Hand-over after the visit to the new-town operator.

They want a single-seat self-driving pod with a closed cabin. It comes when called and takes people who can't walk far between station, clinic and shops. It is a research fleet: ten a year.

**Rider and route**
- One adult up to 100 kg, with at least 880 mm of room above the cushion. Traffic keeps left, so riders board from the left.
- 6 km/h on step-free paved paths, with ramps of 1 in 12. Laden, it must stop within 1 m on the level.
- It must pass an 850 mm doorway, fit a lift 1,400 mm deep, stay under 1,800 mm high and turn round in a 2 m passage.
- No more than 150 kg empty, for their recovery van's lift.
- Two hours' running on a charge, then back in service within five minutes.

**Safety and weather**
- IP44, and under 60 V DC.
- The rider, a bystander, or an attendant at a distance must be able to stop it, to performance level d. Touching something at either end must stop it too.
- One person must be able to push away a dead pod.

**Given by the customer**
- Their driving software uses cameras only: a forward stereo pair on a 120 mm baseline, plus single views ahead, to both front corners, both sides and the rear, all from roof height. Its computer draws 150 W at 19 V.
- A 170 x 100 mm number plate at each end.

**Money**
They will pay about €45,000 a pod. One-off tooling for the whole pod must stay under €40,000.

**Us**
We are an ordinary special-vehicle builder, with foundries, laminators, toolmakers, plastics processors, machinists, electronics assemblers, gear cutters and fabricators within a day's drive.

## Design

## What a ramp and a doorstep ask for

I allow 125 kg for the pod, so it weighs 225 kg laden, or 2,207 N.

- **Ramp, 1 in 12:** 183 N of slope and 44 N of rolling drag (2%) make 227 N. On two driven wheels of 230 mm radius that is 227 × 0.23 / 2 = 26 N m each.
- **Hard stop:** to be safe I put the whole weight on the front wheels, 1,104 N each, and triple that for bumps.
- **Boarding:** one foot puts 1,000 N on whatever serves as the step.

## Turning round in two metres

The passage decides the running gear, and the doorway and the rider's feet decide where the motors go.

| Choice | Taken | Alternative, sized | Why it loses |
|---|---|---|---|
| Steering | Two front wheels driven at different speeds, two castors behind | Steered front wheels at 45° on the same 670 mm wheelbase | The outer front corner sweeps about 1.42 m, a 2.8 m circle |
| Motor place | In the wheels | A 150 mm gearmotor inboard of each wheel | The rails are 346 mm apart inside, so 46 mm is left for feet |
| Reduction | 6:1 planetary | Direct drive, same stator diameter | 26 N m needs 2.9 times the 16 mm stack, and a 60 N m brake in place of 10 |
| Frame | Aluminium, about 20 kg with its floor | Steel of half the thickness | About 9 kg more, half of the 18 kg in hand |
| Skin | Formed sheet on a frame | Injection-moulded panels | €40,000 over fifteen large panels and panes is €2,700 each, far below a steel mould |

Turning on the spot, the rear bumper's corner sweeps 883 mm. The battery goes under the seat, which uses the height the rider needs anyway and keeps the weight low.

## The drive inside the wheel

The bought motor gives 9 N m rated and 24 N m peak. A 24-tooth pinion drives three 60-tooth planets on a fixed carrier, and these drive a 144-tooth ring in the hub. At 95% efficiency the wheel gets 51 N m rated and 137 N m peak, against the 26 N m needed. At 6 km/h the wheel turns at 69 rpm and the rotor at 414.

- **Teeth:** at peak each planet mesh carries 24 / 0.018 / 3 = 444 N. On a 10 mm face at module 1.5 that is about 87 MPa at the root, low for case-hardened 16MnCr5 even if the planets share badly.
- **Axle:** the tyre runs nearer the outer bearing, which takes 81% of the load, 897 N. At the key seat in the 20 mm neck, 72.5 mm inboard, that bends the axle to 103 MPa, or 310 MPa with bumps. The drive's peak reaction there, 24 × 6 = 144 N m, adds about 100 MPa of shear, which makes some 360 MPa together. Tempered 42CrMo4 yields at about 650. Side loads, fatigue and the sharp shoulder beside the key seat aren't in that sum; the shoulder needs a radius, and the rest working out before release.
- **Brake:** a spring brake of 10 N m on the rotor holds 60 N m at the wheel. Two give 2 × 60 / 0.23 = 522 N.

A bigger brake would be wrong. With the empty pod's centre of mass estimated at 213 mm behind the axle and 446 mm up, the castors lift at 125 × 9.81 × 213 / 446 = 586 N. The drivers' own braking is limited to 55 N m a wheel for the same reason.

That leaves only 64 N in hand, so two anti-tip skids of folded 4.76 mm sheet hang under the rails, 40 mm off the ground and some 200 mm ahead of the axle. With the wheels at the foot of a 1 in 12 ramp, the ground rises 190 / 12 = 16 mm under them, and soft tyres and a lip may take 10 mm each. They land when the pod has tipped 13°; without them it would tip 22°, on to the nose's lower edge. Its centre of mass is then 312 mm behind them and 488 mm up, so tipping it further takes 125 × 9.81 × 312 / 488 = 784 N. Half the empty weight on one skid, 613 N, with a drag of 0.6 times that, bends its legs to 127 MPa at most; 5052-H32 yields at about 190, but the shock of landing has yet to be added.

For pushing, a lever on the seat stand releases both brakes through Bowden cables.

## A frame that takes the rider's weight

Two 38.1 mm rails run from nose to tail. With the whole laden weight at mid-span, each sees 2,207 × 0.67 / 4 / 2 = 185 N m, or 39 MPa. Tripled for bumps that would be 116 MPa, against the 110 or so left beside a weld in 6061; but the weight is really spread along the rails, which halves it to 58 MPa, and the floor welded to them helps. Fatigue at the welds is still to be worked out. Lighter 25.4 and 19.05 mm tubes carry waist and roof.

The left wheel housing reaches into the doorway, so it becomes the step: a 4.76 mm rolled arch welded to a wall of the same sheet. It isn't shown yet that this bears 1,000 N at its outer edge; the wall's bending at its four M5 screws must be calculated.

Welded frames aren't exact. The roof and the lower panels are therefore bonded to standoffs that are shimmed from the frame, and the door's pivot blocks bolt through 12 mm holes that let M8 screws move 2 mm each way.

## How ten a year are made

| Pieces | Material | Process, and what it asks |
|---|---|---|
| Nose, tail, sides, roof, pillar covers | ABS, 4 mm | Vacuum formed, routed; large radii and draft |
| Windows | Polycarbonate, 4 mm | Formed, hard-coated |
| Frame and door tubes | 6061-T6 | Sawn or bent, TIG welded; straight grips beside each bend |
| Floor, housings, covers, trays, skids | 5052-H32 | Laser cut, folded or rolled |
| Axle plates | 7075-T6 | Laser cut, drilled |
| Hub shells, covers, rotor bells | 6061-T6 | Turned |
| Axles, ring gears, planet carriers | 42CrMo4 | Turned or cut from plate, then shaped, broached, drilled or ground |
| Pinions, planets | 16MnCr5 | Turned, hobbed, case-hardened |
| Bumpers | S355 | Bent bar, welded arms |
| Striker, pivot blocks | Stainless 304 | Laser cut |
| Lamp bezels, camera hoods | PA12 | Powder printed, with no tool |

Motors, brakes, encoders, bearings, castors, tyres, rims, lamps, latch, seat, battery and all electronics but the control and Hall boards are bought.

## Power, stops, cables and air

A 50 V, 1.3 kWh pack slides into a floating keyed socket. It feeds two motor drivers through a 50 A fuse and a contactor. Converters make 19 V and 12 V.

A bought safety controller reads both stop buttons, the radio stop, the bumpers' sensing edges and the sensor on the door's bolt. Every stop removes motor torque and lets the brakes close. All but the door also open the contactor.

Motor, Hall and brake leads leave through the hollow axle, and a fixed disc keeps them off the turning hub. Harnesses run behind side covers, 316 mm apart, clear of the feet. The door's lead twists along the hinge axis.

Two fans draw filtered air from below past the electronics. As no window opens, a blower draws cabin air off behind the rider's head.

## Building and servicing it

1. Weld and coat the frame.
2. Fit axle plates, housings, hubs and castors, then the fans and controls.
3. Bond on tail, right side and nose while the cabin is open above.
4. Fit side covers, electronics tray, seat and battery.
5. Add the roof, hang and set the door, and bond the glazing.
6. Add bumpers, wheels, undertray and skids.

The 10 kg pack comes out through the door, behind a hatch on two thumb screws. The wheels come off without opening the gears.

## Check against the brief

| Target | Verdict |
|---|---|
| 100 kg rider, 880 mm over cushion | Room met: about 960 mm under the roof's leads; the step's strength is open |
| Boarding from the left | Met for the side, but missed for people who can't walk far; see 2 below |
| 6 km/h, 1 in 12 | Met: 51 N m rated against 26 |
| Stop within 1 m | 0.6 m of braking by calculation (522 N on 225 kg); brake delay to be tested |
| 850 mm doorway, 1,400 mm lift, 1,800 mm height | Met: about 750, 1,223 and 1,622 mm |
| Turn in 2 m | Met: 1.77 m |
| 150 kg empty | Met by estimate: 125 kg, or nearer 132 when the pieces are added up; to be weighed |
| Two hours | About 2.6 h on the level (80% of 1,300 Wh at 395 W: computer 150, 12 V loads 84, brakes 28, rolling 73, losses 60); ramps to be tested |
| Five-minute return | To be tested |
| IP44, level d | IP44 missed: the blower's outlet has 9 mm gaps and no mat, so it needs a mesh under 1 mm, and the rear bumper's 3 mm lead runs loose through an 8 mm grommet in the floor, which must be sealed; the rest to be tested. Level d to be calculated for each stop, then tested |
| Under 60 V | 50 V nominal; full charge to be tested, as the usual 14 cells reach 58.8 V and braking may add to it. That is over the fuses' 58 V, so they need a higher rating |
| Stops by rider, bystander, attendant | Fitted; function to be tested |
| Stop on touch | Missed above creeping speed: at 0.25 m/s, braking alone takes 13 mm, and the edge's hollow is only 12 deep; see 1 below |
| One person pushes it | To be tested |
| Cameras, computer, plates | Met: 120 mm stereo pair and six single views at roof height, a 200 W converter at 19 V, two 170 x 100 mm plates |
| €45,000 a pod, €40,000 tooling | Not costed, and quotes must come first; formed skins, printed fittings, welded tube and bought modules serve it |

These weak spots stay open:

- The margin against lifting the castors in an empty stop is thin (522 against 586 N, before gear drag and the brakes' scatter), so the pod may tip on to its skids. It needs weaker brakes or weight further back.
- The 100 mm castors need a push of 0.75 times their load to climb a 10 mm lip. The customer must say what lips the route has; larger castors may follow.
- Only the tyres give suspension. If the route's paving proves too rough for riders, the castors or the seat must be sprung.
- The step over the wheel is 484 mm high; see 2 below.

The model that follows has neither of the changes below, and both hold up its release. Together they may weigh 18 kg (150 − 132). Next:

1. **Touch:** put a safety laser scanner made for outdoor use at each end, to bring the pod down to creeping speed before it reaches anyone, and a safety controller that also reads the speed and stops a pod that hasn't slowed. The scanner has to see feet too, and stop the pod short of them even from creeping speed, since a toe can reach a skid, some 135 mm behind the sensing edge, before the shin meets the edge. The creeping speed, the range and the price are still open.
2. **Boarding:** add a handhold and treads that fold away before the pod drives, both for the 484 mm up and for the 301 mm down to the floor inside. Folded, they must pass the 850 mm doorway and leave the 316 mm between the side covers to feet and battery; in use they must not tip the pod, and they have to be tried with frail riders.

design.py (build123d, millimetres) builds the pieces and their assembly, and ends with product, the parts list, where each made piece names the folder of its shop programs. Part 1 of 5:

FILE: design.py
"""Single-seat self-driving pod: two geared hub drives, two castors, a welded frame and a formed skin.

+x is the rider's right, +y is forward; the origin is on the floor under the middle of the drive axle.
"""

import itertools
import math
from functools import cache

from build123d import *


# ---------------------------------------------------------------- body
SKIRT_Z, BELT_Z, EAVES_Z = 102, 636, 1500
PANEL_T, GLASS_T, TRIM_T = 4, 4, 3
SEAM, DOOR_GAP, CORNER_SEAM = 1.5, 4, 5
FRONT_R, SIDE_R, REAR_R, WIDEST_Y = 1150, 5000, 1000, -95  # crowns of the plan
# Plans of the body: height, half width, nose, tail, radius of the front corners and of the rear ones
LOWER_ROWS = [(90, 327, 296, -793, 80, 170), (265, 345, 298, -810, 80, 185), (440, 358, 299, -823, 85, 205), (615, 366, 299, -829, 92, 220)]
SHOULDER_ROW, SHOULDER_R = (645, 359, 289, -820, 100, 220), 40
UPPER_ROWS = [(625, 360, 289, -820, 105, 220), (850, 354, 256, -807, 95, 210), (1070, 346, 214, -787, 85, 198), (1290, 333, 163, -758, 78, 183), (1510, 316, 103, -720, 72, 165)]
DOOR_FRONT_Y, DOOR_REAR_Y = 0, -560
REAR_WINDOW_W = 374
WINDSCREEN_W, QUARTER_SEAM = 556, (37, 69)  # degrees round the front corner from straight ahead, at belt and eaves
ARCH_Y, ARCH_Z, ARCH_R = 2, 236, 245
LIP_X, LIP_R, LIP_EDGE, LIP_BLEND, LIP_DEPTH, LIP_LEAN = 358, 268, 20, 12, 130, 4
NOSE_LIP_TOE, SIDE_LIP_TOE = -1.2, 2.5  # the lip draws in both ways from the door's front seam
CAP_ROW = (EAVES_Z, 318, 107, -723, 72, 165)
CAP_SHOULDER_Z, CAP_EDGE_R, CAP_TOP_Z = 1552, 44, 1606
CAP_LEAN = (6, 12, 8)  # sides, front, rear
DOME_Y, DOME_D, DOME_H = -245, 270, 16  # antenna cover
COWL_R, COWL_FRONT_Y, COWL_TOP_Z, COWL_L = 90, 86, 1615, 150  # over the upper front camera

# ---------------------------------------------------------------- lamps, ports and plates
BOND = 0.1  # adhesive round a fitting in its opening
FIT_ROOM = 0.7  # by which an oblong opening is larger than its fitting, for paint, adhesive and the scatter of both
SINK = FIT_ROOM / 2 - BOND  # the fitting is bedded on the opening's lower face, so it lies this much under the middle
HEADLAMP_X, HEADLAMP_Z, HEADLAMP_W, HEADLAMP_H = 155, 526, 156, 40
FRONT_AMBER_X, AMBER_HOLE, AMBER_LENS = 252, 19, 27
TAIL_LAMP_X, TAIL_LAMP_Z, TAIL_LAMP_W, TAIL_LAMP_H = 132, 535, 166, 33
INSERT_Z, INSERT_W, INSERT_H, INSERT_T, INSERT_Y = 362, 192, 236, 8, 300
PLATE_W, PLATE_H, PLATE_T, PLATE_SCREWS, PLATE_SCREW_UP = 170, 100, 1.52, 114, 36
FRONT_PLATE_Z, REAR_PLATE_Z, TAPPING_PILOT = 296, 420, 2.7
STRIP_Y, STRIP_Z, STRIP_L, STRIP_H = -286, 595, 404, 13
LATCH_W, LATCH_H = 94, 90
STOP_Y, STOP_Z, STOP_HOLE = -647, 869, 22.5
ARM_X, ARM_HOLE, FRONT_BUMPER_Z, REAR_BUMPER_Z = 220.83, 38, 152, 163
CAMERA_HOLE, CAMERA_Z, SIDE_CAMERA_Y, CORNER_CAMERA_X, TOP_CAMERA_Z, BEZEL_HOLE = 24, 1547, -265, 230, 1587, 34
SLOT_END_R = 40  # the roof's two slots end in this radius, seen from above
STEREO_Z, STEREO_H, STEREO_RUN, STEREO_SLOT_Y = 1534, 20, 132, 112
HIGH_LAMP_Z, HIGH_LAMP_H, HIGH_LAMP_RUN, HIGH_LAMP_SLOT_Y = 1520, 12, 286, -731

# ---------------------------------------------------------------- standard parts
HEADS = {  # head diameter, head height and key, by thread
    "ISO4762": {3: (5.5, 3, 2.5), 4: (7, 4, 3), 5: (8.5, 5, 4), 6: (10, 6, 5), 8: (13, 8, 6)},
    "ISO7380": {4: (7.6, 2.2, 2.5), 5: (9.5, 2.75, 3), 6: (10.5, 3.3, 4)},
    "ISO4017": {8: (13, 5.3, 0), 10: (16, 6.4, 0)},
    "TAPPING": {3.5: (6.6, 2.9, 0), 4.2: (8, 3.5, 0), 4.8: (9.1, 4, 0)},
}
CLEARANCE = {3: 3.4, 4: 4.5, 5: 5.5, 6: 6.6, 8: 9, 10: 11}
CLINCH = {5: (8.7, 2, 6.4), 6: (11, 4, 8.7)}  # body, its height, and the hole
BEARINGS = {6911: (55, 80, 13, 62.5), 6203: (17, 40, 12, 24.4), 6904: (20, 37, 9, 26), 6001: (12, 28, 8, 17.1)}  # bore, outside, width, inner ring
PITCHES = {3: 0.5, 4: 0.7, 5: 0.8, 6: 1, 8: 1.25, 12: 1.75}
SLIP, PRESS = 0.03, 0.03
G6, N7 = 0.01, 0.02  # every inner ring stands still and slides on its shaft; every outer ring turns and is pressed in
UP, DOWN = (Align.CENTER, Align.CENTER, Align.MIN), (Align.CENTER, Align.CENTER, Align.MAX)

# ---------------------------------------------------------------- hub drive
# Built along z, which runs outward from the face of the axle plate; x is up.
AXLE_Z, PLATE_X, TYRE_AT = 230, 224, 94
MODULE, PRESSURE_ANGLE, BACKLASH = 1.5, 20, 0.08
PINION_TEETH, PLANET_TEETH, RING_TEETH, PLANETS = 24, 60, 144, 3
RATIO, PLANET_R = RING_TEETH / PINION_TEETH, MODULE * (PINION_TEETH + PLANET_TEETH) / 2
MOTOR_RATED, MOTOR_PEAK, GEAR_EFFICIENCY, WHEEL_RPM = 9, 24, 0.95, 69
AXLE_PILOT, AXLE_END, COLLAR_Z, AXLE_HEX, HEX_END, AXLE_TIP = 25, -10, (28, 39), 18, 101.8, 118
AXLE_SCREWS, AXLE_THREAD, DOWEL, DOWEL_AT, DOWEL_HOLE = (4, 20, 45), 14.5, (6, 16), (21, 0), (6.1, 11.5)  # the dowel's hole in the axle: diameter and depth
AXLE_BORE, AXLE_BORE_END, FORK_D, FORK_Z, FORK_LEAN, POTTING_Z = 12, 18, 11, 14, 45, (-9, 3)  # the leads leave the bore by a slanted fork
AXLE_LEADS = [((-2.3, 0), 6), ((2.7, 2), 3.5), ((2.7, -2), 3)]  # phases, Hall board and brake in the bore
GUARD_D, GUARD_T, GUARD_SCREWS, GUARD_THREAD = 140, 1.21, (2, 22, 90), 6.5
SHAFT_SEAL, GEAR_SEAL, LIP_GRIP = (60, 72, 8), (50, 58, 4), 1  # bore, outside, width
MAIN_BEARING_Z, ROTOR_BEARING_Z, OUTER_BEARING_Z, PLANET_BEARING_Z = 9.5, (54, 63), 106, 83
STATOR_Z, STATOR_D, STATOR_BORE, STATOR_TEETH, MAGNETS, MAGNET_Z, MAGNET_RING_D = (46, 62), 170, 112, 18, 20, (45, 63), 187
MAGNET_BORE, MAGNET_T, MAGNET_SPACE = STATOR_D + 1.2, 2.5, 6  # N35SH magnets on a steel ring, and the room between two
WEB_Z, CUP_D, STATOR_HUB_D, STATOR_NOSE = 41, 104, 34, (25, 53.2)
ROTOR_HUB_D, ROTOR_HUB_Z, BELL_FLOOR_Z, BELL_STEP_D, BELL_VENTS = 48, (54.5, 81), 69, 179, (6, 66, 19)  # count, radius, diameter
PARTITION_Z, PARTITION_T, PARTITION_D = 74.5, 4.76, 243.9
RING_Z, RING_D, PLANET_Z, PLANET_HOLES = (PARTITION_Z + PARTITION_T, 93), 244, (82, 92), (6, 28, 16)
CARRIER_Z, CARRIER_T, CARRIER_SHIM, PIN_D, PIN_LAND = 93, 9, (24, 17.1, 0, 0.5), 10, 12  # the shim is picked to take up the play under the circlip
STATOR_KEY, PINION_KEY = (6, 14, 3.5, 2.8), (3, 8, 1.8, 1.4)  # width, length, depth in shaft and in hub
STATOR_KEY_Z, PINION_KEY_Z, BRAKE_HEX, BRAKE_HEX_END = 46.5, 76.8, 44, 66.5
AXLE_GROOVE, PIN_GROOVE, COVER_GROOVE = (16.2, 102.5, 1.1), (11.5, 81.9, 1.1), (241, 95, 2.65)  # diameter, start, width
SEAT_GROOVE, DRUM_GROOVE = (53.8, 22.5, 1.6), (82, 22.5, 2.15)  # they hold the main bearing, which alone locates the wheel
BRAKE_D, BRAKE_Z, BRAKE_SCREWS, BRAKE_LEAD = 100, (46, 66), (3, 42, 60), (40, -25, 8)  # the lead's hole: radius, angle, diameter
BRAKE_BORE, YOKE_R, YOKE_Z, YOKE_T, YOKE_SWING = 62, (18.5, 29), 51, 3, 6
BOWDEN_AT, BOWDEN_D, WIRE_D, SHEATH_SEAT = (-21, 0), 5, 1.5, 3  # the cable that releases the brake by hand
HALL_R, HALL_ANGLE, HALL_SPAN, HALL_SCREWS, HALL_SPACER, BOARD_T = (42, 93), 120, 70, (48, 20), 3, 1.6
HUB_SCREWS, HUB_SCREW_Z, RIM_BOLTS, RIM_Z, RIM_PILOT = (8, 116.5, 22.5), 102, (4, 100, 0), (111, 117), 176
DRUM_WALL_Z, FLANGE_Z, NOSE_Z, DISC_SEAT_Z = (21.5, 26.5), 56, 131, 123.5
HUB_THREAD, RIM_THREAD, CAP_THREAD = 13, 12, 9  # all blind, so that no hole passes the O-ring by
ENCODER_D, ENCODER_BORE, ENCODER_Z, READER_SCREWS, ENCODER_LEAD, ENCODER_PORT = 101.86, 92, (1, 11), (68.43, 14), (60, 0), 13
AXLE_PLATE_T, AXLE_PLATE_W, AXLE_PLATE_X = 12.7, 200, (-89.5, 82)
PLATE_BOLTS = [(-70.5, -84), (-70.5, 84), (60, -45), (60, 45)]
HOUSING_SCREWS = [(x, y) for x in (-30, 60) for y in (-86, 86)]
AXLE = [(AXLE_BORE, AXLE_END, 0.8), (AXLE_PILOT - SLIP, AXLE_END, 0.8), (AXLE_PILOT - SLIP, 0), (SHAFT_SEAL[0], 0, 0.4), (SHAFT_SEAL[0], MAIN_BEARING_Z, 1), (55 - G6, MAIN_BEARING_Z),
        (55 - G6, COLLAR_Z[0], 0.8), (32, COLLAR_Z[0]), (32, COLLAR_Z[1], 0.4), (20 - G6, COLLAR_Z[1]), (20 - G6, HEX_END, 0.5), (17 - G6, HEX_END), (17 - G6, AXLE_TIP, 0.6),
        (0, AXLE_TIP), (0, AXLE_BORE_END + 2.2), (AXLE_BORE, AXLE_BORE_END)]
SPACER_TUBE = [(20.1, 72), (23, 72, 0.2), (23, CARRIER_Z, 0.2), (20.1, CARRIER_Z)]
STATOR_CARRIER = [(20 - G6 + SLIP, COLLAR_Z[1], 0.4), (32, COLLAR_Z[1], 0.4), (32, WEB_Z), (120, WEB_Z, 0.4), (120, STATOR_Z[0], 0.3), (STATOR_BORE - 0.05, STATOR_Z[0]),
                  (STATOR_BORE - 0.05, STATOR_Z[1], 0.6), (CUP_D, STATOR_Z[1], 0.4), (CUP_D, ROTOR_BEARING_Z[0]), (20 - G6 + SLIP, ROTOR_BEARING_Z[0], 0.4)]
ROTOR_SEAT, MAIN_SEAT, OUTER_SEAT, PLANET_SEAT = (BEARINGS[number][1] - N7 for number in (6904, 6911, 6203, 6001))
PINION_SEAT = 32.07  # still tight when the bell is warm
ROTOR_BELL = [(ROTOR_SEAT, ROTOR_HUB_Z[0], 0.5), (MAGNET_RING_D, ROTOR_HUB_Z[0]), (MAGNET_RING_D, MAGNET_Z[0], 0.6), (192, MAGNET_Z[0], 0.4), (192, 73, 1), (GEAR_SEAL[0], 73),
              (GEAR_SEAL[0], ROTOR_HUB_Z[1], 1), (32, ROTOR_HUB_Z[1], 0.3), (32, 72), (ROTOR_SEAT, 72)]
PINION = [(24, 72.4, 0.3), (PINION_SEAT, 72.4, 0.3), (PINION_SEAT, ROTOR_HUB_Z[1]), (MODULE * (PINION_TEETH + 2), ROTOR_HUB_Z[1]), (MODULE * (PINION_TEETH + 2), 92.5), (24, 92.5, 0.3)]
PLANET = [(25, PLANET_Z[0]), (MODULE * (PLANET_TEETH + 2), PLANET_Z[0]), (MODULE * (PLANET_TEETH + 2), PLANET_Z[1]), (PLANET_SEAT, PLANET_Z[1], 0.5), (PLANET_SEAT, PLANET_BEARING_Z), (25, PLANET_BEARING_Z)]
PLANET_PIN = [(0, 80.7), (12 - G6, 80.7, 0.4), (12 - G6, 91), (16, 91), (16, CARRIER_Z), (PIN_D + PRESS, CARRIER_Z), (PIN_D + PRESS, HEX_END, 0.5), (0, HEX_END)]
RING_BLANK = [(212, RING_Z[0]), (RING_D - 0.12, RING_Z[0], 0.6), (RING_D - 0.12, RING_Z[1], 0.6), (212, RING_Z[1])]
DRUM = [(SHAFT_SEAL[1], ENCODER_Z[0], 0.6), (ENCODER_BORE - 0.05, ENCODER_Z[0], 0.6), (ENCODER_BORE - 0.05, ENCODER_Z[1]), (97, ENCODER_Z[1], 0.4), (97, DRUM_WALL_Z[0]), (208, DRUM_WALL_Z[0], 2),
        (208, FLANGE_Z), (252, FLANGE_Z, 1), (252, 100, 0.5), (RING_D, 100, 1), (RING_D, PARTITION_Z), (200, PARTITION_Z, 0.5), (200, DRUM_WALL_Z[1]), (MAIN_SEAT, DRUM_WALL_Z[1], 0.5),
        (MAIN_SEAT, MAIN_BEARING_Z), (SHAFT_SEAL[1], MAIN_BEARING_Z)]
HUB_COVER = [(0, 119), (34, 119), (34, AXLE_TIP), (OUTER_SEAT, AXLE_TIP), (OUTER_SEAT, OUTER_BEARING_Z, 0.5), (164, OUTER_BEARING_Z), (164, RING_Z[1], 0.5), (RING_D - 0.05, RING_Z[1], 0.8), (RING_D - 0.05, 100.3),
             (252, 100.3, 0.3), (252, RIM_Z[0], 0.6), (RIM_PILOT - 0.1, RIM_Z[0]), (RIM_PILOT - 0.1, 115, 0.6), (56, 115), (56, DISC_SEAT_Z, 1), (23.6, DISC_SEAT_Z), (23.6, NOSE_Z, 0.5), (0, NOSE_Z)]

# ---------------------------------------------------------------- wheels
TYRE_R, TYRE_W, BEAD_R, RIM_W, FLANGE_R = 230, 80, 165, 47, 177  # 80/80-13 on a 1.85 rim
DISC_D, DISC_Z, DISC_EDGE_R, DISC_BORE = 344, (122.3, 128), 6, 24
DASHES, DASH_R, DASH_W, DASH_T = 9, (103, 156), 9, 1.21
HUB_CAP_D, HUB_CAP_T, BOSS_D, BOSS_H, CAP_SCREW_Z = 150, 2.5, 54, 14, 135.5
CAP_SLEEVE = (8, 6.3, -4.5, 0)  # takes the screw's preload off the plastic
CASTOR_X, CASTOR_Y, CASTOR_H, CASTOR_D, CASTOR_W, CASTOR_TRAIL = 135, -632, 128, 100, 32, 38
CASTOR_PLATE, CASTOR_HOLES, CASTOR_PAD_T, CASTOR_SPACER_D, CASTOR_RIBS = (100, 85, 3), (40, 30), 3, 14, 10

# ---------------------------------------------------------------- welded frame
BASE_TUBE, POST_TUBE, LIGHT_TUBE = (38.1, 3.175), (25.4, 3.175), (19.05, 3.175)  # side and wall
BEAM_T, BEAM_W, FLOOR_T, UNDERTRAY_T = 9.53, 100, 4.76, 1.9
RAIL_X = PLATE_X - AXLE_PLATE_T - BASE_TUBE[0] / 2
RAIL_IN, RAIL_OUT = RAIL_X - BASE_TUBE[0] / 2, RAIL_X + BASE_TUBE[0] / 2
RAIL_BOTTOM = CASTOR_H + CASTOR_PAD_T + BEAM_T
RAIL_Z, RAIL_TOP = RAIL_BOTTOM + BASE_TUBE[0] / 2, RAIL_BOTTOM + BASE_TUBE[0]
FLOOR_Z, FLOOR_INSET, WELL_Y = RAIL_TOP + FLOOR_T, 12, 253
RAIL_Y, FRONT_Y, AXLE_POST_Y, SILL_Y, REAR_Y = (-745, 268), 249, 45, -275, -580
OUTRIGGER_L, AXLE_POST_H = 80, 130
PLATE_SLEEVE, ARM_SLEEVE = (15.875, 2.1, 16), (9.525, 1.2, 9.6)  # tube, wall and hole: they keep bolts from crushing the rails
PLUG_CAP, PLUG_DEPTH, PORT_D, GUARD_BAR, GUARD_PITCH = 2.5, 10, 12, 5, 14
OUTLET_Y, OUTLET_L, OUTLET_SLOTS, BAFFLE_Y = -725, 64, 15, -570  # the cooling air leaves through the floor, behind a baffle under the tray
INLET_Y, VENT_AT, VENT_BORE = 175, (248, -657), 56  # the rider's air comes in at the feet, and is drawn off behind the head
BLOWER, BLOWER_SPIGOT, VENT_PIPE = (70, 70), (60, 25), (63, 950)  # diameter and length
BLOWER_PLACE = Location((*VENT_AT, FLOOR_Z), (0, 0, 60))
FILTER_MAT = (240, 100, 10)  # one on each inlet, one under the outlet
WAIST_Z, ROOF_RAIL_Z, RAIL_INSET = 662, 1499, 6.5  # tops of the two rails, and how far they lie inside the skin
WAIST_UNDER, ROOF_RAIL_UNDER = WAIST_Z - POST_TUBE[0], ROOF_RAIL_Z - LIGHT_TUBE[0]
FRONT_POST = [(RAIL_X, FRONT_Y, FLOOR_Z), (RAIL_X, FRONT_Y, WAIST_UNDER)]
REAR_POST = [(276, REAR_Y, FLOOR_Z), (314, REAR_Y, WAIST_UNDER)]
FRONT_PILLAR = [(296, 214, WAIST_Z), (222, 62, ROOF_RAIL_UNDER)]
REAR_PILLAR = [(312, REAR_Y, WAIST_Z), (268, REAR_Y, ROOF_RAIL_UNDER)]
TAB_W, TAB_REACH, TAB_T, PANEL_BOSS_D, PANEL_BOSS_H, PANEL_SHIM = 30, 40, 6.35, 22, 12, 3  # 0 to 6 of shims set each panel flush
TAB_Z = PANEL_BOSS_H + PANEL_SHIM
# Where the right half of each panel is screwed to the frame: a line (x, y) and its way out to the skin
NOSE_MOUNTS = [((110, 0), (0, 1), WAIST_UNDER), ((0, 90), (1, 0), WAIST_UNDER), ((120, 0), (0, 1), FLOOR_Z)]
TAIL_MOUNTS = [((80, -400), (0, -1), WAIST_UNDER), ((0, -650), (1, 0), WAIST_UNDER), ((120, -400), (0, -1), FLOOR_Z)]
SIDE_MOUNTS = [((0, -56), (1, 0), WAIST_UNDER), ((0, -514), (1, 0), WAIST_UNDER), ((0, -340), (1, 0), FLOOR_Z), ((0, -514), (1, 0), FLOOR_Z)]
ROOF_MOUNTS = [((165, 0), (0, 1), ROOF_RAIL_Z), ((0, -120), (1, 0), ROOF_RAIL_Z), ((0, -420), (1, 0), ROOF_RAIL_Z)]
HOUSING_Z, HOUSING_R, HOUSING_DEPTH, HOUSING_NOTCH = 234, 250, 106, (144, 309)  # the notch's width and top
HOUSING_T, HOUSING_WALL_T = 4.76, 4.76  # the left housing is the doorstep
SIDE_COVER_X, SIDE_COVER_Y, SIDE_COVER_H, SIDE_COVER_T, SIDE_COVER_SCREWS = 158, (-255, 212), 136, 3.04, (150, 152)  # the screws: ahead of and behind the axle, and over the floor
ARCH_SEAL_T, ARCH_SEAL_LAP, ARCH_SQUEEZE, SPLASH_SQUEEZE, FLOOR_SEAL_H = 5, 10, 1.5, 2.8, 8
SEALANT_DEPTH = (0.8, 3.4)  # under the outside of the skin
UNDERTRAY_Y, UNDERTRAY_SCREWS, RAIL_PILOT, PILLAR_PILOT = (-578, 268), (-520, -160, 125), 3.6, 4.1
SKID_Y, SKID_Z, SKID_T, SKID_W, SKID_SCREWS = 191, 40, 4.76, 36, (140, 242)  # the foot's height clears the foot of a ramp
SKID_TOP = RAIL_BOTTOM - UNDERTRAY_T
SKID = [(y, SKID_Z + SKID_T / 2 if abs(y) < 20 else SKID_TOP - SKID_T / 2) for y in (-59, -39, -14, 14, 39, 59)]
ARM_W, ARM_H = 19.05, 25.4
# Each bumper: way it faces, height, foremost point, radius, half width, and the screws of its arms
FRONT_BUMPER, REAR_BUMPER = (1, FRONT_BUMPER_Z, 367, 980, 368, (160, 205)), (-1, REAR_BUMPER_Z, -856, 1500, 325, (-690, -728))
EDGE_H, EDGE_DEPTH, EDGE_CAP, BAR_T, EDGE_LEAD_X, EDGE_LEAD_Y = 28, 20, (40, 1), 12.7, 235, 259  # an end cap's length and wall
FLOOR_PORTS = [(0, -510), (EDGE_LEAD_X, -725)]  # for the leads of the fans and the rear bumper

# ---------------------------------------------------------------- door frame, hinges and latch
HINGE_X, HINGE_Y, HINGE_LEAN, DOOR_SWING = -337.5, 36, 3, 80  # the axis leans inward, so the door swings to by its weight
HINGE_SPAN = (ROOF_RAIL_UNDER - WAIST_Z) / math.cos(math.radians(HINGE_LEAN))
# Each pivot is a block on a shim, bolted through wide holes in a welded pad: it is set 2 mm each way after welding
PIVOT_OUTLINE, PIVOT_SCREWS, PIVOT_HOLE = [(-9.5, -49), (42, -49), (42, 17), (24, 17), (-9.5, 7)], [(27, -10), (27, -37)], 12
PAD_T, PIVOT_SHIM_T, PIVOT_T, PIVOT_WASHER_T, PAD_GAP = 6.35, 1.9, 12.7, 4, (0.75, 0.55)  # the pads stand square to the axis, so each meets its rail along one edge
PIVOT_H = [gap + PAD_T + PIVOT_SHIM_T + PIVOT_T for gap in PAD_GAP]
PIN_SHOULDER, PIN_L, DOOR_STOP_Y, HINGE_PLAY, HINGE_FLOAT = 10, 20, -40, 0.3, 2  # the lower hinge locates the door, and the upper one floats
HINGE_ARM_T, HINGE_ARM_W, HINGE_ARM_R, HINGE_KNEE_R, HINGE_EYE_D, BUSH_D, BUSH_FLANGE = 12.7, 20, 62, 46, 24, 12, 1
HINGE_ARM_Z = (PIVOT_H[0] + BUSH_FLANGE, HINGE_SPAN - PIVOT_H[1] - HINGE_FLOAT - BUSH_FLANGE - HINGE_ARM_T)
ARM_HEADING = DOOR_SWING - 90 + math.degrees(math.asin((HINGE_ARM_W + PIN_SHOULDER) / 2 / -DOOR_STOP_Y))
CHECK_R, CHECK_SEAT, PLUNGER, CHECK_BALL, CHECK_STROKE, CHECK_GAP = 36, 6.5, (12, 22), 8, 2.5, 0.5  # a ball plunger holds the door open with 2 N m
STILE_OFFSET, STILE_Z = -4.5, (-24, HINGE_SPAN - 14)
BELT_RAIL_TOP, TOP_RAIL_Z, SILL_RAIL_TOP = WAIST_UNDER + LIGHT_TUBE[0], 1444, 209
DOOR_RAIL_FRONT, BELT_RAIL_END, TOP_RAIL_END = HINGE_Y - HINGE_ARM_R - LIGHT_TUBE[0] / 2 - 0.15, -548, -500
REAR_STILE = [(-329, -450, BELT_RAIL_TOP), (-291, -450, TOP_RAIL_Z - LIGHT_TUBE[0])]
LOWER_STILE = [(-303, -430, SILL_RAIL_TOP), (-330, -430, WAIST_UNDER)]
SILL_RAIL = [(-311, -315), (-295.6, -548)]
DOOR_MOUNTS = [(start, way, level if level == WAIST_UNDER else SILL_RAIL_TOP) for start, way, level in SIDE_MOUNTS]
SEAL_LAP, SEAL_BULB, SEAL_SQUEEZE, SEAL_SETBACK = 12, 8, 1.5, 1.5
LATCH_TRAVEL, LATCH_SLIDER, SLIDER_Y, LATCH_DEPTH, LATCH_SCREW_Y, LATCH_THREAD = 13, (56, 56), 11, 63, (-486, -532), 7
SLIDER_X, KNOB_NECK, KNOB_D = -7, 10, 24  # the middle of the slider's way, and the rider's knob on its back
STRIKER, STRIKER_T, STRIKER_SHIM_T, STRIKER_SCREWS, STRIKER_SLOT = (50, 50), 4.76, 1.21, (-11.8, 15), 4  # shim and slots set the striker to the door
BOLT_DEPTH, BOLT_BEVEL, DOOR_SENSOR, DOOR_SENSOR_X = (47.3, 60.3), (9, 12), (12, 24, 7), 10.3  # the bevel's run and rise: 53 degrees
SENSOR_WINDOW, SENSOR_WINDOW_X = (14, 5), 17.5  # keeps the striker's own steel out of the sensor's field

# ---------------------------------------------------------------- fittings in the skin
LAMP_DEPTH, HEADLAMP_LENS, RED_LAMP_X, RED_LAMP, REAR_AMBER_X = 14, (140, 28), 114, (120, 22), 197
CAMERA_L, REAR_CAMERA_PROUD, STEREO_BASE, STEREO_FRONT_Y, STEREO_LENS, STEREO_WINDOW = 36, 20, 120, 89, 12, (26, 15, 2.5)
STEREO_MASK_T, STEREO_SEAT = 8, 3.2  # the mask is deeper than the skin, which stiffens the narrow bars over and under each glass's seat
HOOD_R, HOOD_WALL, HOOD_H, HOOD_FOOT = 21, 5.5, 3, 18  # the arch over each side and rear camera
STOP_HEAD_D, STOP_WASHER_T, STOP_SEAT, STOP_STROKE = 34, 2, 1.5, 4

# ---------------------------------------------------------------- seat, battery and electronics
STAND_Y, STAND_L, STAND_X, STAND_H, STAND_T, STAND_FOOT_X, STAND_SCREWS = -438, 365, 190, 288, 4.76, 245, (228, 108)
SEAT_W, SEAT_L, SEAT_T, SEAT_AHEAD, BACK_H, BACK_LEAN, SEAT_SCREWS = 420, 400, 90, 24, 480, 8, (150, 130)
BATTERY, BATTERY_Y, GUIDE_T, GUIDE_L, GUIDE_SCREWS, BATTERY_STOP_SCREWS = (300, 180, 160), -352, 1.9, 170, (165, (-315, -420)), (60, 109)
PACK_PLUG, PACK_PLUG_Z, DOCK, BATTERY_STOP_T, BATTERY_STOP_H = (60, 28, 12), 120, (76, 40, 30, 0), 3.04, 150
HATCH_T, HATCH_SCREWS, HATCH_PAD, HATCH_PAD_Z, PAD_SQUEEZE, CHANNEL_SEAL = 3.04, (60, 120), (100, 20, 6.5), 60, 2.5, (34, 20, 142)
REAR_COVER_L, REAR_COVER_T, REAR_COVER_SCREWS = 140, 1.9, (201, 45)
STAND_FRONT, REAR_COVER_Y = STAND_Y + STAND_L / 2, STAND_Y - STAND_L / 2 - 0.5 - REAR_COVER_L / 2
TRAY_Y, TRAY_W, TRAY_L, TRAY_T, BUFFERS, BUFFER_H = -607, 356, 290, 4.76, (150, 127), 20
TRAY_Z = FLOOR_Z + BUFFER_H + TRAY_T
EAR_L, EAR_T = 12, 3
# Bought modules: length, width, height and fins, and their places on the tray (x, y, turn)
MODULES = {
    "Motor driver": ((130, 76, 42, 7), [(-120, 30, 90), (120, 30, -90)]),
    "Contactor": ((50, 44, 58, 0), [(-30, 112, 0)]),
    "Precharge resistor": ((28, 15, 15, 2), [(48, 120, 0)]),
    "Fuse holder": ((60, 24, 26, 0), [(0, 66, 0)]),
    "Branch fuse": ((28, 16, 20, 0), [(48, 95, 0)]),
    "Lamp converter": ((64, 56, 24, 6), [(-40, 0, 90)]),
    "Computer converter": ((64, 56, 24, 6), [(40, 0, 90)]),
    "Computer": ((110, 90, 66, 9), [(-70, -97, 0)]),
}
# On the walls of the seat stand: size, and place along the wall and over the floor
SERVICE_SWITCH, SERVICE_SWITCH_AT = (56, 56, 36, 0), (40, 200)
FREEWHEEL, FREEWHEEL_AT, FREEWHEEL_L, FREEWHEEL_SWING, NIPPLE = (50, 36, 16, 0), (-62, 207), 60, 60, (6, 7)  # each wire ends in the hub: off its axis, and how deep
CHARGE_SOCKET, CHARGE_SOCKET_AT, CHARGE_BARREL = (32, 32, 8, 0), (138, 232), (23, 28)
SAFETY, SAFETY_AT = (110, 70, 45, 0), (-62, 205)
STAND_PORT, STAND_PORT_AT = 35, (-137, 137)
MODEM, MODEM_Y, CAMERA_HUB, CAMERA_HUB_Y = (90, 50, 24, 0), 5, (110, 50, 24, 0), -62
CONTROL_BOARD, CONTROL_BOARD_AT, CONTROL_SCREWS, CONTROL_SPACER = (110, 76), (75, -96), (50, 33), 6
PLUGS = {"supply": (-39, 30), "contactor": (-21, 30), "safety": (0, 30), "bus": (19, 30), "fans": (35, 30), "roof": (-38, -30), "tail": (-20, -30), "nose": (4, -30), "joystick": (30, -30)}
CONNECTOR, CONNECTOR_Z, ROOF_PLUG_AT, CLIP_WAY, MOTOR_PLUG, MOTOR_PLUG_AT = (24, 44, 18), 420, (112, -45), (24, 13), (20, 60), (182, -165)
LANE_X, FLOOR_CLIPS = 166.5, [(-186, -225), (186, -225), (184, 150)]  # the cables run between the side covers and the axle posts
FAN_S, FAN_T, FAN_BORE, FAN_PITCH, FAN_HUB, FANS = 80, 25, 76.4, 71.5, 35, [(-70, -510), (70, -510)]
FAN_SCREWS = [(x + i * FAN_PITCH / 2, y + j * FAN_PITCH / 2) for x, y in FANS for i in (-1, 1) for j in (-1, 1)]
FLOOR_NUTS = {  # battery guides, stop and hatch; seat stand and tray buffers
    5: [(side * GUIDE_SCREWS[0], y) for side in (-1, 1) for y in GUIDE_SCREWS[1]] + [(i * x, BATTERY_Y + j * y) for j, (x, y) in ((-1, BATTERY_STOP_SCREWS), (1, HATCH_SCREWS)) for i in (-1, 1)],
    6: [(i * x, middle + j * y) for (x, y), middle in ((STAND_SCREWS, STAND_Y), (BUFFERS, TRAY_Y)) for i in (-1, 1) for j in (-1, 1)],
}
FLOOR_THREADS = [(x, REAR_COVER_Y + j * REAR_COVER_SCREWS[1]) for x in (-REAR_COVER_SCREWS[0], REAR_COVER_SCREWS[0]) for j in (-1, 1)]  # rear cover, then blower
FLOOR_THREADS += [tuple((BLOWER_PLACE * Pos(X=i * (BLOWER[0] + EAR_L) / 2)).position)[:2] for i in (-1, 1)]
CONSOLE_Y, CONSOLE_W, CONSOLE_T, CONSOLE_SHELF, CONSOLE_L, CONSOLE_SLOPE, CONSOLE_CORNER = 264, 350, 4.76, 40, 150, 50, 20
SCREEN, VESA, SPEAKER_X, SPEAKER_S, SPEAKER_PITCH, MIC_D = (184, 114, 22), 75, 134, 66, 53, 10
ARMREST_AT, ARMREST, JOYSTICK_HOLE, JOYSTICK_PITCH, JOYSTICK_TILT = (290, -200), (110, 190), 40, 44, 20
ARMREST_T, RIDER_STOP_AT, RESET_AT, RESET_D, RESET_STROKE = 6.35, (-20, 68), (-20, -68), 19, 2.5
CAMERA_CARRIER, CAMERA_CARRIER_Y, CAMERA_CARRIER_T, STEREO_Y, STEREO_FEET = (280, 188), -6, 4.76, 62, 96


# ================================================================ the skin
def corner_centre(half, end, crown, radius):
    """Centre of the right-hand corner between the side and the nose (crown > 0) or the tail (crown < 0)."""
    a, b = Vector(0, end - crown), Vector(half - SIDE_R, WIDEST_Y)
    ra, rb, apart = abs(crown) - radius, SIDE_R - radius, (b - a).length
    along, way = (ra**2 - rb**2 + apart**2) / (2 * apart), (b - a).normalized()
    across = Vector(-way.Y, way.X) * math.sqrt(ra**2 - along**2)
    return max((a + way * along + across * k for k in (1, -1)), key=lambda p: p.Y * crown)


def plan(row, inset=0):
    """A level section of the body: four crowned sides and four round corners."""
    z, half, nose, tail, front_r, rear_r = row
    flank = Vector(half - SIDE_R, WIDEST_Y)
    points = []
    for end, crown, radius in ((nose, FRONT_R, front_r), (tail, -REAR_R, rear_r)):
        centre = corner_centre(half, end, crown, radius)
        ways = [(centre - Vector(0, end - crown)).normalized(), (centre - flank).normalized()]
        points.append([centre + way * (radius - inset) for way in (ways[0], (ways[0] + ways[1]).normalized(), ways[1])])
    middle = flank + ((points[0][2] + points[1][2]) / 2 - flank).normalized() * (SIDE_R - inset)
    right = [*points[0], middle, *points[1][::-1]]
    ring = [*right, Vector(0, tail + inset), *(Vector(-p.X, p.Y) for p in right[::-1]), Vector(0, nose - inset), right[0]]
    return Face(Wire([Edge.make_three_point_arc(*(p + Vector(0, 0, z) for p in ring[k:k + 3])) for k in range(0, 16, 2)]))


def arch(radius, centre_y=ARCH_Y, centre_z=ARCH_Z, foot_z=0):
    """Side view (y, z) of a wheel arch: a half circle on two legs."""
    with BuildSketch() as shape:
        with BuildLine():
            top = CenterArc((centre_y, centre_z), radius, 0, 180)
            Polyline(top @ 1, (centre_y - radius, foot_z), (centre_y + radius, foot_z), top @ 0)
        make_face()
    return shape.sketch


def lip_plane(toe):
    """The face of the right wheel arch's lip, which leans out at the top."""
    normal = Vector(1, -math.tan(math.radians(toe)), -math.tan(math.radians(LIP_LEAN))).normalized()
    return Plane((LIP_X, ARCH_Y, ARCH_Z), Vector(0, 0, 1).cross(normal), normal)


@cache
def lower_body(inset=0):
    """All under the belt as one solid, or the room inside a wall of that thickness."""
    with BuildPart() as body:
        loft([plan(row, inset) for row in LOWER_ROWS])
        loft([plan(LOWER_ROWS[-1], inset), plan(SHOULDER_ROW, 1.04 * inset)])
        fillet([edge for edge in body.edges() if abs(edge.center().Z - LOWER_ROWS[-1][0]) < 1], SHOULDER_R - inset)
    return body.part


@cache
def lipped_body(inset=0, toe=SIDE_LIP_TOE):
    """The same with the wheel arches' lips: behind the door's front seam or, with the nose's toe, ahead of it."""
    seam = Plane((0, math.copysign(20, toe), 0), z_dir=(0, -toe, 0))
    with BuildPart() as lip:
        extrude(lip_plane(toe).offset(-inset) * arch(LIP_R - inset, 0, 0, -ARCH_Z), amount=-LIP_DEPTH, dir=lip_plane(toe).z_dir)
        rim = max(lip.faces(), key=lambda f: f.center().X).edges()
        fillet(rim.sort_by(Axis.Z)[1:], LIP_EDGE - inset)
        split(bisect_by=seam)
    with BuildPart() as body:
        add(lower_body(inset))
        split(bisect_by=seam)
        add([lip.part, lip.part.mirror(Plane.YZ)])
        fillet([edge for edge in body.edges(Select.NEW) if edge.center().Z > SKIRT_Z and abs(edge.center().Y - seam.origin.Y) > 1], LIP_BLEND + inset)
    return body.part


@cache
def upper_body(inset=0):
    with BuildPart() as body:
        loft([plan(row, inset) for row in UPPER_ROWS])
    return body.part


def cap_row(z, inset):
    """The roof's plan at a height, drawn in from its leaning walls."""
    _, half, nose, tail, front_r, rear_r = CAP_ROW
    side, front, rear = ((z - EAVES_Z) * math.tan(math.radians(lean)) + inset for lean in CAP_LEAN)
    return z, half - side, nose - front, tail + rear, max(front_r - inset, 30), max(rear_r - inset, 60)


@cache
def roof_body(inset=0):
    """The roof: leaning walls, a round edge, a low crown, the antenna dome and the camera cowl."""
    radius, turns = CAP_EDGE_R - inset, [math.radians(a) for a in range(0, 85, 14)]
    edge = [cap_row(CAP_SHOULDER_Z + radius * math.sin(a), CAP_EDGE_R - radius * math.cos(a)) for a in turns]
    with BuildPart() as cowl:
        with Locations(Location((0, COWL_FRONT_Y - inset, COWL_TOP_Z - COWL_R), (90, 0, 0))):
            Cylinder(COWL_R - inset, COWL_L - 2 * inset, align=(Align.CENTER, Align.CENTER, Align.MIN))
        fillet(cowl.edges().filter_by(GeomType.CIRCLE), 10 - inset)
        split(bisect_by=Plane.XY.offset(COWL_TOP_Z - COWL_R))
    with BuildPart() as body:
        loft([plan(cap_row(EAVES_Z - 20, inset)), plan(edge[0])])
        loft([plan(row) for row in edge])
        loft([plan(edge[-1]), plan(cap_row(CAP_TOP_Z - inset, 3 * CAP_EDGE_R))])
        with Locations((0, DOME_Y, CAP_TOP_Z - DOME_H - inset)):
            Cone(DOME_D / 2 + 2 * DOME_H - inset / 4, DOME_D / 2 - 2 * DOME_H - inset / 4, 2 * DOME_H, align=(Align.CENTER, Align.CENTER, Align.MIN))
        add(cowl.part)
    return body.part


def spot(body, start, way):
    """The plane that touches a body where a line from inside leaves it; its x is level and its y points up."""
    hits = body.solid().find_intersection_points(Axis(start, way))
    point, normal = max(hits, key=lambda hit: (hit[0] - Vector(start)).dot(Vector(way)))
    normal *= math.copysign(1, normal.dot(Vector(way)))
    return Plane(point, Vector(0, 0, 1).cross(normal), normal)


def region(x=(-500, 500), y=(-1000, 500), z=(0, 1700)):
    return Solid.make_box(x[1] - x[0], y[1] - y[0], z[1] - z[0], Plane((x[0], y[0], z[0])))


def seam_points(angles, shift=0):
    """A seam up the right front corner, moved round the corner by shift millimetres; without angles it follows the windscreen's edge."""
    points = []
    for k, (z, half, nose, _, radius, _) in enumerate(UPPER_ROWS):
        centre = corner_centre(half, nose, FRONT_R, radius)
        turn = math.radians(angles[0] + (angles[1] - angles[0]) * k / (len(UPPER_ROWS) - 1)) if angles else math.asin((WINDSCREEN_W / 2 - centre.X) / radius)
        points.append(centre + Vector(radius * math.sin(turn + shift / radius), radius * math.cos(turn + shift / radius), z))
    return points


def between_seams(plane, first, second):
    """The outline, seen square to the plane, between two seams."""
    flat = [[tuple(plane.to_local_coords(p))[:2] for p in seam] for seam in (first, second)]
    with BuildSketch() as shape:
        with BuildLine():
            for seam in flat:
                Spline(*seam)
            for k in (0, -1):
                Line(flat[0][k], flat[1][k])
        make_face()
    return shape.sketch


FRONT_VIEW = Plane((0, 0, 0), (-1, 0, 0), (0, 1, 0))
REAR_VIEW = Plane.XZ
SIDE_VIEW = Plane.YZ
CORNER_VIEW = Plane((0, 0, 0), (-1, 1, 0), (1, 1, 0.25))
LOWER_Z = (SKIRT_Z, BELT_Z - SEAM / 2)
UPPER_Z = (BELT_Z + SEAM / 2, EAVES_Z - SEAM / 2)
DOOR_Y = (DOOR_REAR_Y + DOOR_GAP / 2, DOOR_FRONT_Y - DOOR_GAP / 2)


def left_view(view):
    """The same view of the other side."""
    return Plane((0, 0, 0), (view.x_dir.X, -view.x_dir.Y, -view.x_dir.Z), (-view.z_dir.X, view.z_dir.Y, view.z_dir.Z))


def corner_outline():
    seams = seam_points(None, CORNER_SEAM), seam_points(QUARTER_SEAM, -CORNER_SEAM / 2)
    foot, head = (CORNER_VIEW.to_local_coords(seams[0][k]).Y for k in (0, -1))
    low, high = foot + UPPER_Z[0] - UPPER_ROWS[0][0] + SEAM, head + UPPER_Z[1] - UPPER_ROWS[-1][0] - SEAM
    return between_seams(CORNER_VIEW, *seams) & Pos(0, (low + high) / 2) * Rectangle(1000, high - low)


def quarter_outline():
    seam = seam_points(QUARTER_SEAM, CORNER_SEAM / 2)
    return between_seams(SIDE_VIEW, seam, [Vector(0, DOOR_FRONT_Y + DOOR_GAP / 2, p.Z) for p in seam])


def upper_panel(wall, room, view=None, outline=None):
    """A piece of the upper skin: the wall within a box, and within an outline seen from one side."""
    with BuildPart() as panel:
        add(room)
        if outline:
            extrude(view * outline, amount=800, dir=view.z_dir, mode=Mode.INTERSECT)
        add(upper_body(), mode=Mode.INTERSECT)
        add(upper_body(wall), mode=Mode.SUBTRACT)
    return panel.part


def lower_panel(room, view, openings, toe=SIDE_LIP_TOE):
    """A piece of the lower skin: the wall within a box, less the wheel arches and its openings."""
    with BuildPart() as panel:
        add(room)
        extrude(SIDE_VIEW * arch(ARCH_R), amount=500, both=True, mode=Mode.SUBTRACT)
        extrude(view * openings, amount=1000, dir=view.z_dir, mode=Mode.SUBTRACT)
        add(lipped_body(0, toe), mode=Mode.INTERSECT)
        add(lipped_body(PANEL_T, toe), mode=Mode.SUBTRACT)
    return panel.part


def left_hand(part):
    with BuildPart() as left:
        add(part)
        mirror(about=Plane.YZ, mode=Mode.REPLACE)
    return left.part


def pierced(part, ports):
    """The panel with round holes, each (plane, diameter), square to its plane."""
    with BuildPart() as panel:
        add(part)
        for plane, d in ports:
            with Locations(plane):
                Cylinder(d / 2, 30, mode=Mode.SUBTRACT)
    return panel.part


def nose_openings():
    with BuildSketch() as holes:
        with Locations((-HEADLAMP_X, HEADLAMP_Z), (HEADLAMP_X, HEADLAMP_Z)):
            RectangleRounded(HEADLAMP_W, HEADLAMP_H, 5)
        with Locations((0, INSERT_Z)):
            RectangleRounded(INSERT_W, INSERT_H, 8)
        with Locations((-ARM_X, FRONT_BUMPER_Z), (ARM_X, FRONT_BUMPER_Z)):
            Circle(ARM_HOLE / 2)
    return holes.sketch


def tail_openings():
    with BuildSketch() as holes:
        with Locations((-TAIL_LAMP_X, TAIL_LAMP_Z), (TAIL_LAMP_X, TAIL_LAMP_Z)):
            SlotOverall(TAIL_LAMP_W, TAIL_LAMP_H)
        with Locations((-ARM_X, REAR_BUMPER_Z), (ARM_X, REAR_BUMPER_Z)):
            Circle(ARM_HOLE / 2)
    return holes.sketch


def strip_opening(play=0):
    with BuildSketch() as slot:
        with Locations((STRIP_Y, STRIP_Z)):
            SlotOverall(STRIP_L - 2 * play, STRIP_H - 2 * play)
    return slot.sketch


def door_window_outline():
    """Side view of the door's window, with a notch in its lower rear corner for the latch."""
    with BuildSketch() as shape:
        with Locations((DOOR_REAR_Y - 10, BELT_Z - 10)):
            Rectangle(DOOR_FRONT_Y - DOOR_REAR_Y + 20, EAVES_Z - BELT_Z + 20, align=Align.MIN)
        with Locations((DOOR_REAR_Y, BELT_Z)):
            RectangleRounded(2 * LATCH_W, 2 * LATCH_H, 6, mode=Mode.SUBTRACT)
    return shape.sketch


@cache
def amber_ports():
    return [(spot(lower_body(), (side * FRONT_AMBER_X, 0, HEADLAMP_Z), (0, 1, 0)), AMBER_HOLE) for side in (-1, 1)]


@cache
def plate_ports():
    middle = spot(lower_body(), (0, -400, REAR_PLATE_Z), (0, -1, 0))
    return [(middle.shift_origin(middle.from_local_coords((side * PLATE_SCREWS / 2, PLATE_SCREW_UP, 0))), TAPPING_PILOT) for side in (-1, 1)]


@cache
def stop_port():
    return spot(upper_body(), (0, STOP_Y, STOP_Z), (-1, 0, 0)), STOP_HOLE


@cache
def camera_ports():
    """Upper front, front corners, sides and rear; the last three take a bezel."""
    roof, plain = roof_body(), CAMERA_HOLE
    ports = [(spot(roof, (0, 0, TOP_CAMERA_Z), (0, 1, 0)), plain)]
    for side in (-1, 1):  # the corner cameras look 30 degrees outward
        at = spot(roof, (side * CORNER_CAMERA_X, 0, CAMERA_Z), (0, 1, 0)).origin
        look = Vector(0, 1, 0).rotate(Axis.Z, -30 * side)
        ports.append((Plane(at, Vector(0, 0, 1).cross(look), look), plain))
    return ports + [(spot(roof, (0, SIDE_CAMERA_Y, CAMERA_Z), way), BEZEL_HOLE) for way in ((-1, 0, 0), (1, 0, 0), (0, -1, 0))]


def make_nose():
    return pierced(lower_panel(region(y=(DOOR_FRONT_Y + DOOR_GAP / 2, 500), z=LOWER_Z), FRONT_VIEW, nose_openings(), NOSE_LIP_TOE), amber_ports())


def make_tail():
    return pierced(lower_panel(region(y=(-1000, DOOR_REAR_Y - DOOR_GAP / 2), z=LOWER_Z), REAR_VIEW, tail_openings()), plate_ports())


@cache
def make_side_panel():
    """The right side repeats the door's seams but is fixed"""
    return lower_panel(region(x=(0, 500), y=DOOR_Y, z=LOWER_Z), SIDE_VIEW, strip_opening())


def make_door_skin():
    return left_hand(make_side_panel())


def make_side_window():
    return upper_panel(GLASS_T, region(x=(0, 500), y=DOOR_Y, z=UPPER_Z))


def make_door_window():
    return left_hand(upper_panel(GLASS_T, region(x=(0, 500), y=DOOR_Y, z=UPPER_Z), SIDE_VIEW, door_window_outline()))


def make_windscreen():
    return upper_panel(GLASS_T, region(x=(-WINDSCREEN_W / 2, WINDSCREEN_W / 2), y=(0, 500), z=UPPER_Z))


def make_rear_window():
    return upper_panel(GLASS_T, region(x=(-REAR_WINDOW_W / 2, REAR_WINDOW_W / 2), y=(-1000, DOOR_REAR_Y), z=UPPER_Z))


@cache
def make_quarter_pane_right():
    return upper_panel(GLASS_T, region(z=UPPER_Z), SIDE_VIEW, quarter_outline())


def make_quarter_pane_left():
    return left_hand(make_quarter_pane_right())


@cache
def make_front_pillar_cover_right():
    """Built lying flat, outside up."""
    shell = upper_panel(PANEL_T, region(), CORNER_VIEW, corner_outline())
    with BuildPart() as cover:
        add(CORNER_VIEW.location.inverse() * shell.solid())
    return cover.part


def make_front_pillar_cover_left():
    return left_hand(make_front_pillar_cover_right())


@cache
def make_rear_pillar_cover_right():
    return upper_panel(PANEL_T, region(x=(REAR_WINDOW_W / 2 + SEAM, 500), y=(-1000, DOOR_REAR_Y - DOOR_GAP / 2), z=UPPER_Z))


def make_rear_pillar_cover_left():
    return pierced(left_hand(make_rear_pillar_cover_right()), [stop_port()])


ROOF_FITTINGS = [(STEREO_SLOT_Y, STEREO_Z, STEREO_RUN, STEREO_H), (HIGH_LAMP_SLOT_Y, HIGH_LAMP_Z, HIGH_LAMP_RUN, HIGH_LAMP_H)]
ROOF_SLOTS = [(y, z + SINK, run, high + FIT_ROOM) for y, z, run, high in ROOF_FITTINGS]


def make_roof_cap():
    with BuildPart() as cap:
        add(region(z=(EAVES_Z + SEAM, 1700)))
        for y, z, run, high in ROOF_SLOTS:
            with BuildSketch(Plane.XY.offset(z)), Locations((0, y)):
                SlotCenterToCenter(run, 2 * SLOT_END_R)
            extrude(amount=high / 2, both=True, mode=Mode.SUBTRACT)
        add(roof_body(), mode=Mode.INTERSECT)
        add(roof_body(PANEL_T), mode=Mode.SUBTRACT)
    return pierced(cap.part, camera_ports())

# ================================================================ features that many pieces share
def corners(profile):
    """A closed half section, (diameter, z) or (diameter, z, chamfer), as points (radius, z)."""
    ring = [Vector(p[0] / 2, p[1]) for p in profile]
    points = []
    for k, point in enumerate(ring):
        if len(profile[k]) == 3:
            points += [point + (ring[j % len(ring)] - point).normalized() * profile[k][2] for j in (k - 1, k + 1)]
        else:
            points.append(point)
    return [(p.X, p.Y) for p in points]


def turned(profile):
    with BuildPart() as part:
        with BuildSketch(Plane.XZ):
            Polygon(*corners(profile), align=None)
        revolve(axis=Axis.Z)
    return part.part


def ring(outer, inner, low, high):
    return turned([(inner, low), (outer, low), (outer, high), (inner, high)])


def pilot_depth(d, depth):
    """How deep the drill's full diameter goes for a blind thread; its point goes further."""
    return depth + 1.5 * PITCHES[d]


def blind_thread(d, depth):
    """The room of a blind tapped hole that goes down from z = 0."""
    pilot, runout = round(d - PITCHES[d] + 0.01, 1), pilot_depth(d, depth)
    return turned([(0, 0), (d, 0), (d, -depth), (pilot, -depth), (pilot, -runout), (0, -runout - 0.3 * (d - PITCHES[d]))])


def polar(radius, angle, z=0):
    return Vector(radius * math.cos(math.radians(angle)), radius * math.sin(math.radians(angle)), z)


def circle_of(count, radius, first=0, z=0):
    return [Location(polar(radius, first + 360 * k / count, z), (0, 0, first + 360 * k / count)) for k in range(count)]


def grid(xs, ys, z=0):
    return [Pos(x, y, z) for x in xs for y in ys]


def both(value):
    return -value, value


def sawn(size, wall, length, mitres=(0, 0), round_bar=False):
    """Square tube or round bar along z; a mitre tilts its end about y."""
    with BuildPart() as part:
        with BuildSketch():
            if round_bar:
                Circle(size / 2)
            else:
                Rectangle(size, size)
                Rectangle(size - 2 * wall, size - 2 * wall, mode=Mode.SUBTRACT)
        extrude(amount=length + size, both=True)
        for z, mitre, keep in zip((0, length), mitres, (Keep.TOP, Keep.BOTTOM)):
            split(bisect_by=Plane((0, 0, z), z_dir=Vector(0, 0, 1).rotate(Axis.Y, -mitre)), keep=keep)
    return part.part


def lean_of(ends):
    foot, head = (Vector(end) for end in ends)
    return (head - foot).length, (head - foot).get_angle(Vector(0, 0, 1))


def strut(section, ends):
    """A tube that leans between two level faces."""
    length, lean = lean_of(ends)
    return sawn(*section, length, (lean, lean))


def stood(ends, side=1):
    foot, head = (Vector(side * x, y, z) for x, y, z in ends)
    way = (head - foot).normalized()
    return Plane(foot, way.cross(way.cross(Vector(0, 0, 1))) if way.Z < 1 else (1, 0, 0), way).location


def folded(section, thickness, width):
    """Sheet folded along y; the section is its middle line, (x, z), and the inside radius is 1.3 thicknesses."""
    with BuildPart() as part:
        with BuildSketch(Plane.XZ):
            with BuildLine():
                FilletPolyline(*section, radius=1.8 * thickness)
            trace(line_width=thickness)
        extrude(amount=width / 2, both=True)
    return part.part


def teeth(count, addendum, dedendum, backlash):
    """An involute outline with a tooth on +x."""
    pitch_r = MODULE * count / 2
    base_r = pitch_r * math.cos(math.radians(PRESSURE_ANGLE))
    root_r, tip_r = pitch_r - dedendum * MODULE, pitch_r + addendum * MODULE

    def involute(radius):
        angle = math.acos(min(base_r / radius, 1))
        return math.tan(angle) - angle

    def half(radius):
        return math.degrees((math.pi * MODULE - 2 * backlash) / (4 * pitch_r) + involute(pitch_r) - involute(radius))

    radii = root_r, pitch_r, tip_r
    flanks = [[polar(r, 360 * k / count + side * half(r)) for r in radii[::-side]] for k in range(count) for side in (-1, 1)]
    edges = [Edge.make_three_point_arc(*flank) for flank in flanks]
    return Face(Wire(edges + [Edge.make_line(a[2], b[0]) for a, b in zip(flanks, flanks[1:] + flanks[:1])]))


def keyseat(key, radius, z):
    """The seat of a DIN 6885 key on the +x side of a shaft."""
    width, length, depth = key[:3]
    with BuildPart() as seat:
        with BuildSketch(key_place(key, radius, z)):
            SlotOverall(length, width)
        extrude(amount=width)
    return seat.part


def key_place(key, radius, z):
    return Plane((radius - key[2], 0, z), (0, 0, 1), (1, 0, 0))


def keyway(key, radius):
    return Solid.make_box(radius + key[3], key[0], 400, Plane((0, -key[0] / 2, -200)))


# ================================================================ standard parts
def screw(standard, d, length):
    head_d, head_h, key = HEADS[standard][d]
    with BuildPart() as part:
        if standard == "ISO4017":
            with BuildSketch():
                RegularPolygon(head_d / 2, 6, major_radius=False)
            extrude(amount=head_h)
        else:
            Cylinder(head_d / 2, head_h, align=UP)
            fillet(part.edges().sort_by(Axis.Z)[-1], head_h * (0.1 if standard == "ISO4762" else 0.7))
        if key:
            with BuildSketch(Plane.XY.offset(head_h)):
                RegularPolygon(key / 2, 6, major_radius=False)
            extrude(amount=-0.6 * head_h, mode=Mode.SUBTRACT)
        elif standard == "TAPPING":
            with Locations(*circle_of(4, 0, z=head_h)[:2]):
                Box(0.5 * head_d, 0.12 * head_d, head_h, mode=Mode.SUBTRACT)
        Cylinder(d / 2, length, align=DOWN)
        chamfer(part.edges().sort_by(Axis.Z)[0], d * (0.4 if standard == "TAPPING" else 0.1))
    return part.part


def nut(d, flats, height, collar=0):
    with BuildPart() as part:
        with BuildSketch():
            RegularPolygon(flats / 2, 6, major_radius=False)
        extrude(amount=height)
        if collar:
            Cylinder(0.47 * flats, height + collar, align=UP)
        Hole(d / 2)
    return part.part


def clinch_nut(d):
    body, height, shank = CLINCH[d]
    return turned([(d, -0.9), (shank, -0.9), (shank, 0), (body, 0), (body, height), (d, height)])


def inner_ring(number):
    bore, _, width, shoulder = BEARINGS[number]
    return turned([(bore, 0, 0.3), (shoulder, 0), (shoulder, width), (bore, width, 0.3)])


def outer_ring(number):
    _, outside, width, shoulder = BEARINGS[number]
    seal = outside - (outside - shoulder) / 2.2
    return turned([(shoulder + 0.5, 0.3), (seal, 0.3), (seal, 0), (outside, 0, 0.3), (outside, width, 0.3), (seal, width), (seal, width - 0.3), (shoulder + 0.5, width - 0.3)])


def circlip(groove, back, thickness):
    """DIN 471 on a shaft, or DIN 472 in a bore if the back is negative."""
    with BuildPart() as clip:
        with BuildSketch():
            Circle(groove / 2 + max(back, 0))
            Circle(groove / 2 + min(back, 0), mode=Mode.SUBTRACT)
            Rectangle(groove, 1.4 * abs(back), align=(Align.MAX, Align.CENTER), mode=Mode.SUBTRACT)
        extrude(amount=thickness)
    return clip.part


def lip_seal(size):
    """Its lip is drawn free, and the shaft widens it."""
    bore, outside, width = size
    return turned([(bore + 1, 0), (outside, 0, 0.4), (outside, width), (outside - 2, width), (outside - 2, 0.3 * width), (bore + 3, 0.3 * width), (bore + 3, 0.85 * width),
                   (bore - LIP_GRIP, 0.7 * width), (bore + 1, 0.4 * width)])


def dowel(d, length):
    return turned([(0, 0), (d, 0, 0.1 * d), (d, length, 0.1 * d), (0, length)])


def parallel_key(key):
    with BuildPart() as part:
        with BuildSketch():
            SlotOverall(key[1], key[0])
        extrude(amount=key[0])
    return part.part


# ================================================================ the hub drive
HUBS = [Plane((side * PLATE_X, 0, AXLE_Z), (0, 0, 1), (side, 0, 0)).location for side in (-1, 1)]
PLANET_PLACES = circle_of(PLANETS, PLANET_R)
HALL_PLACES = [Pos(polar(HALL_SCREWS[0], HALL_ANGLE + turn)) for turn in both(HALL_SCREWS[1])]
FORK = Location((0, 0, FORK_Z), (0, FORK_LEAN, 0))


def groove(sizes, other_d):
    d, start, width = sizes
    return ring(max(d, other_d), min(d, other_d), start, start + width)
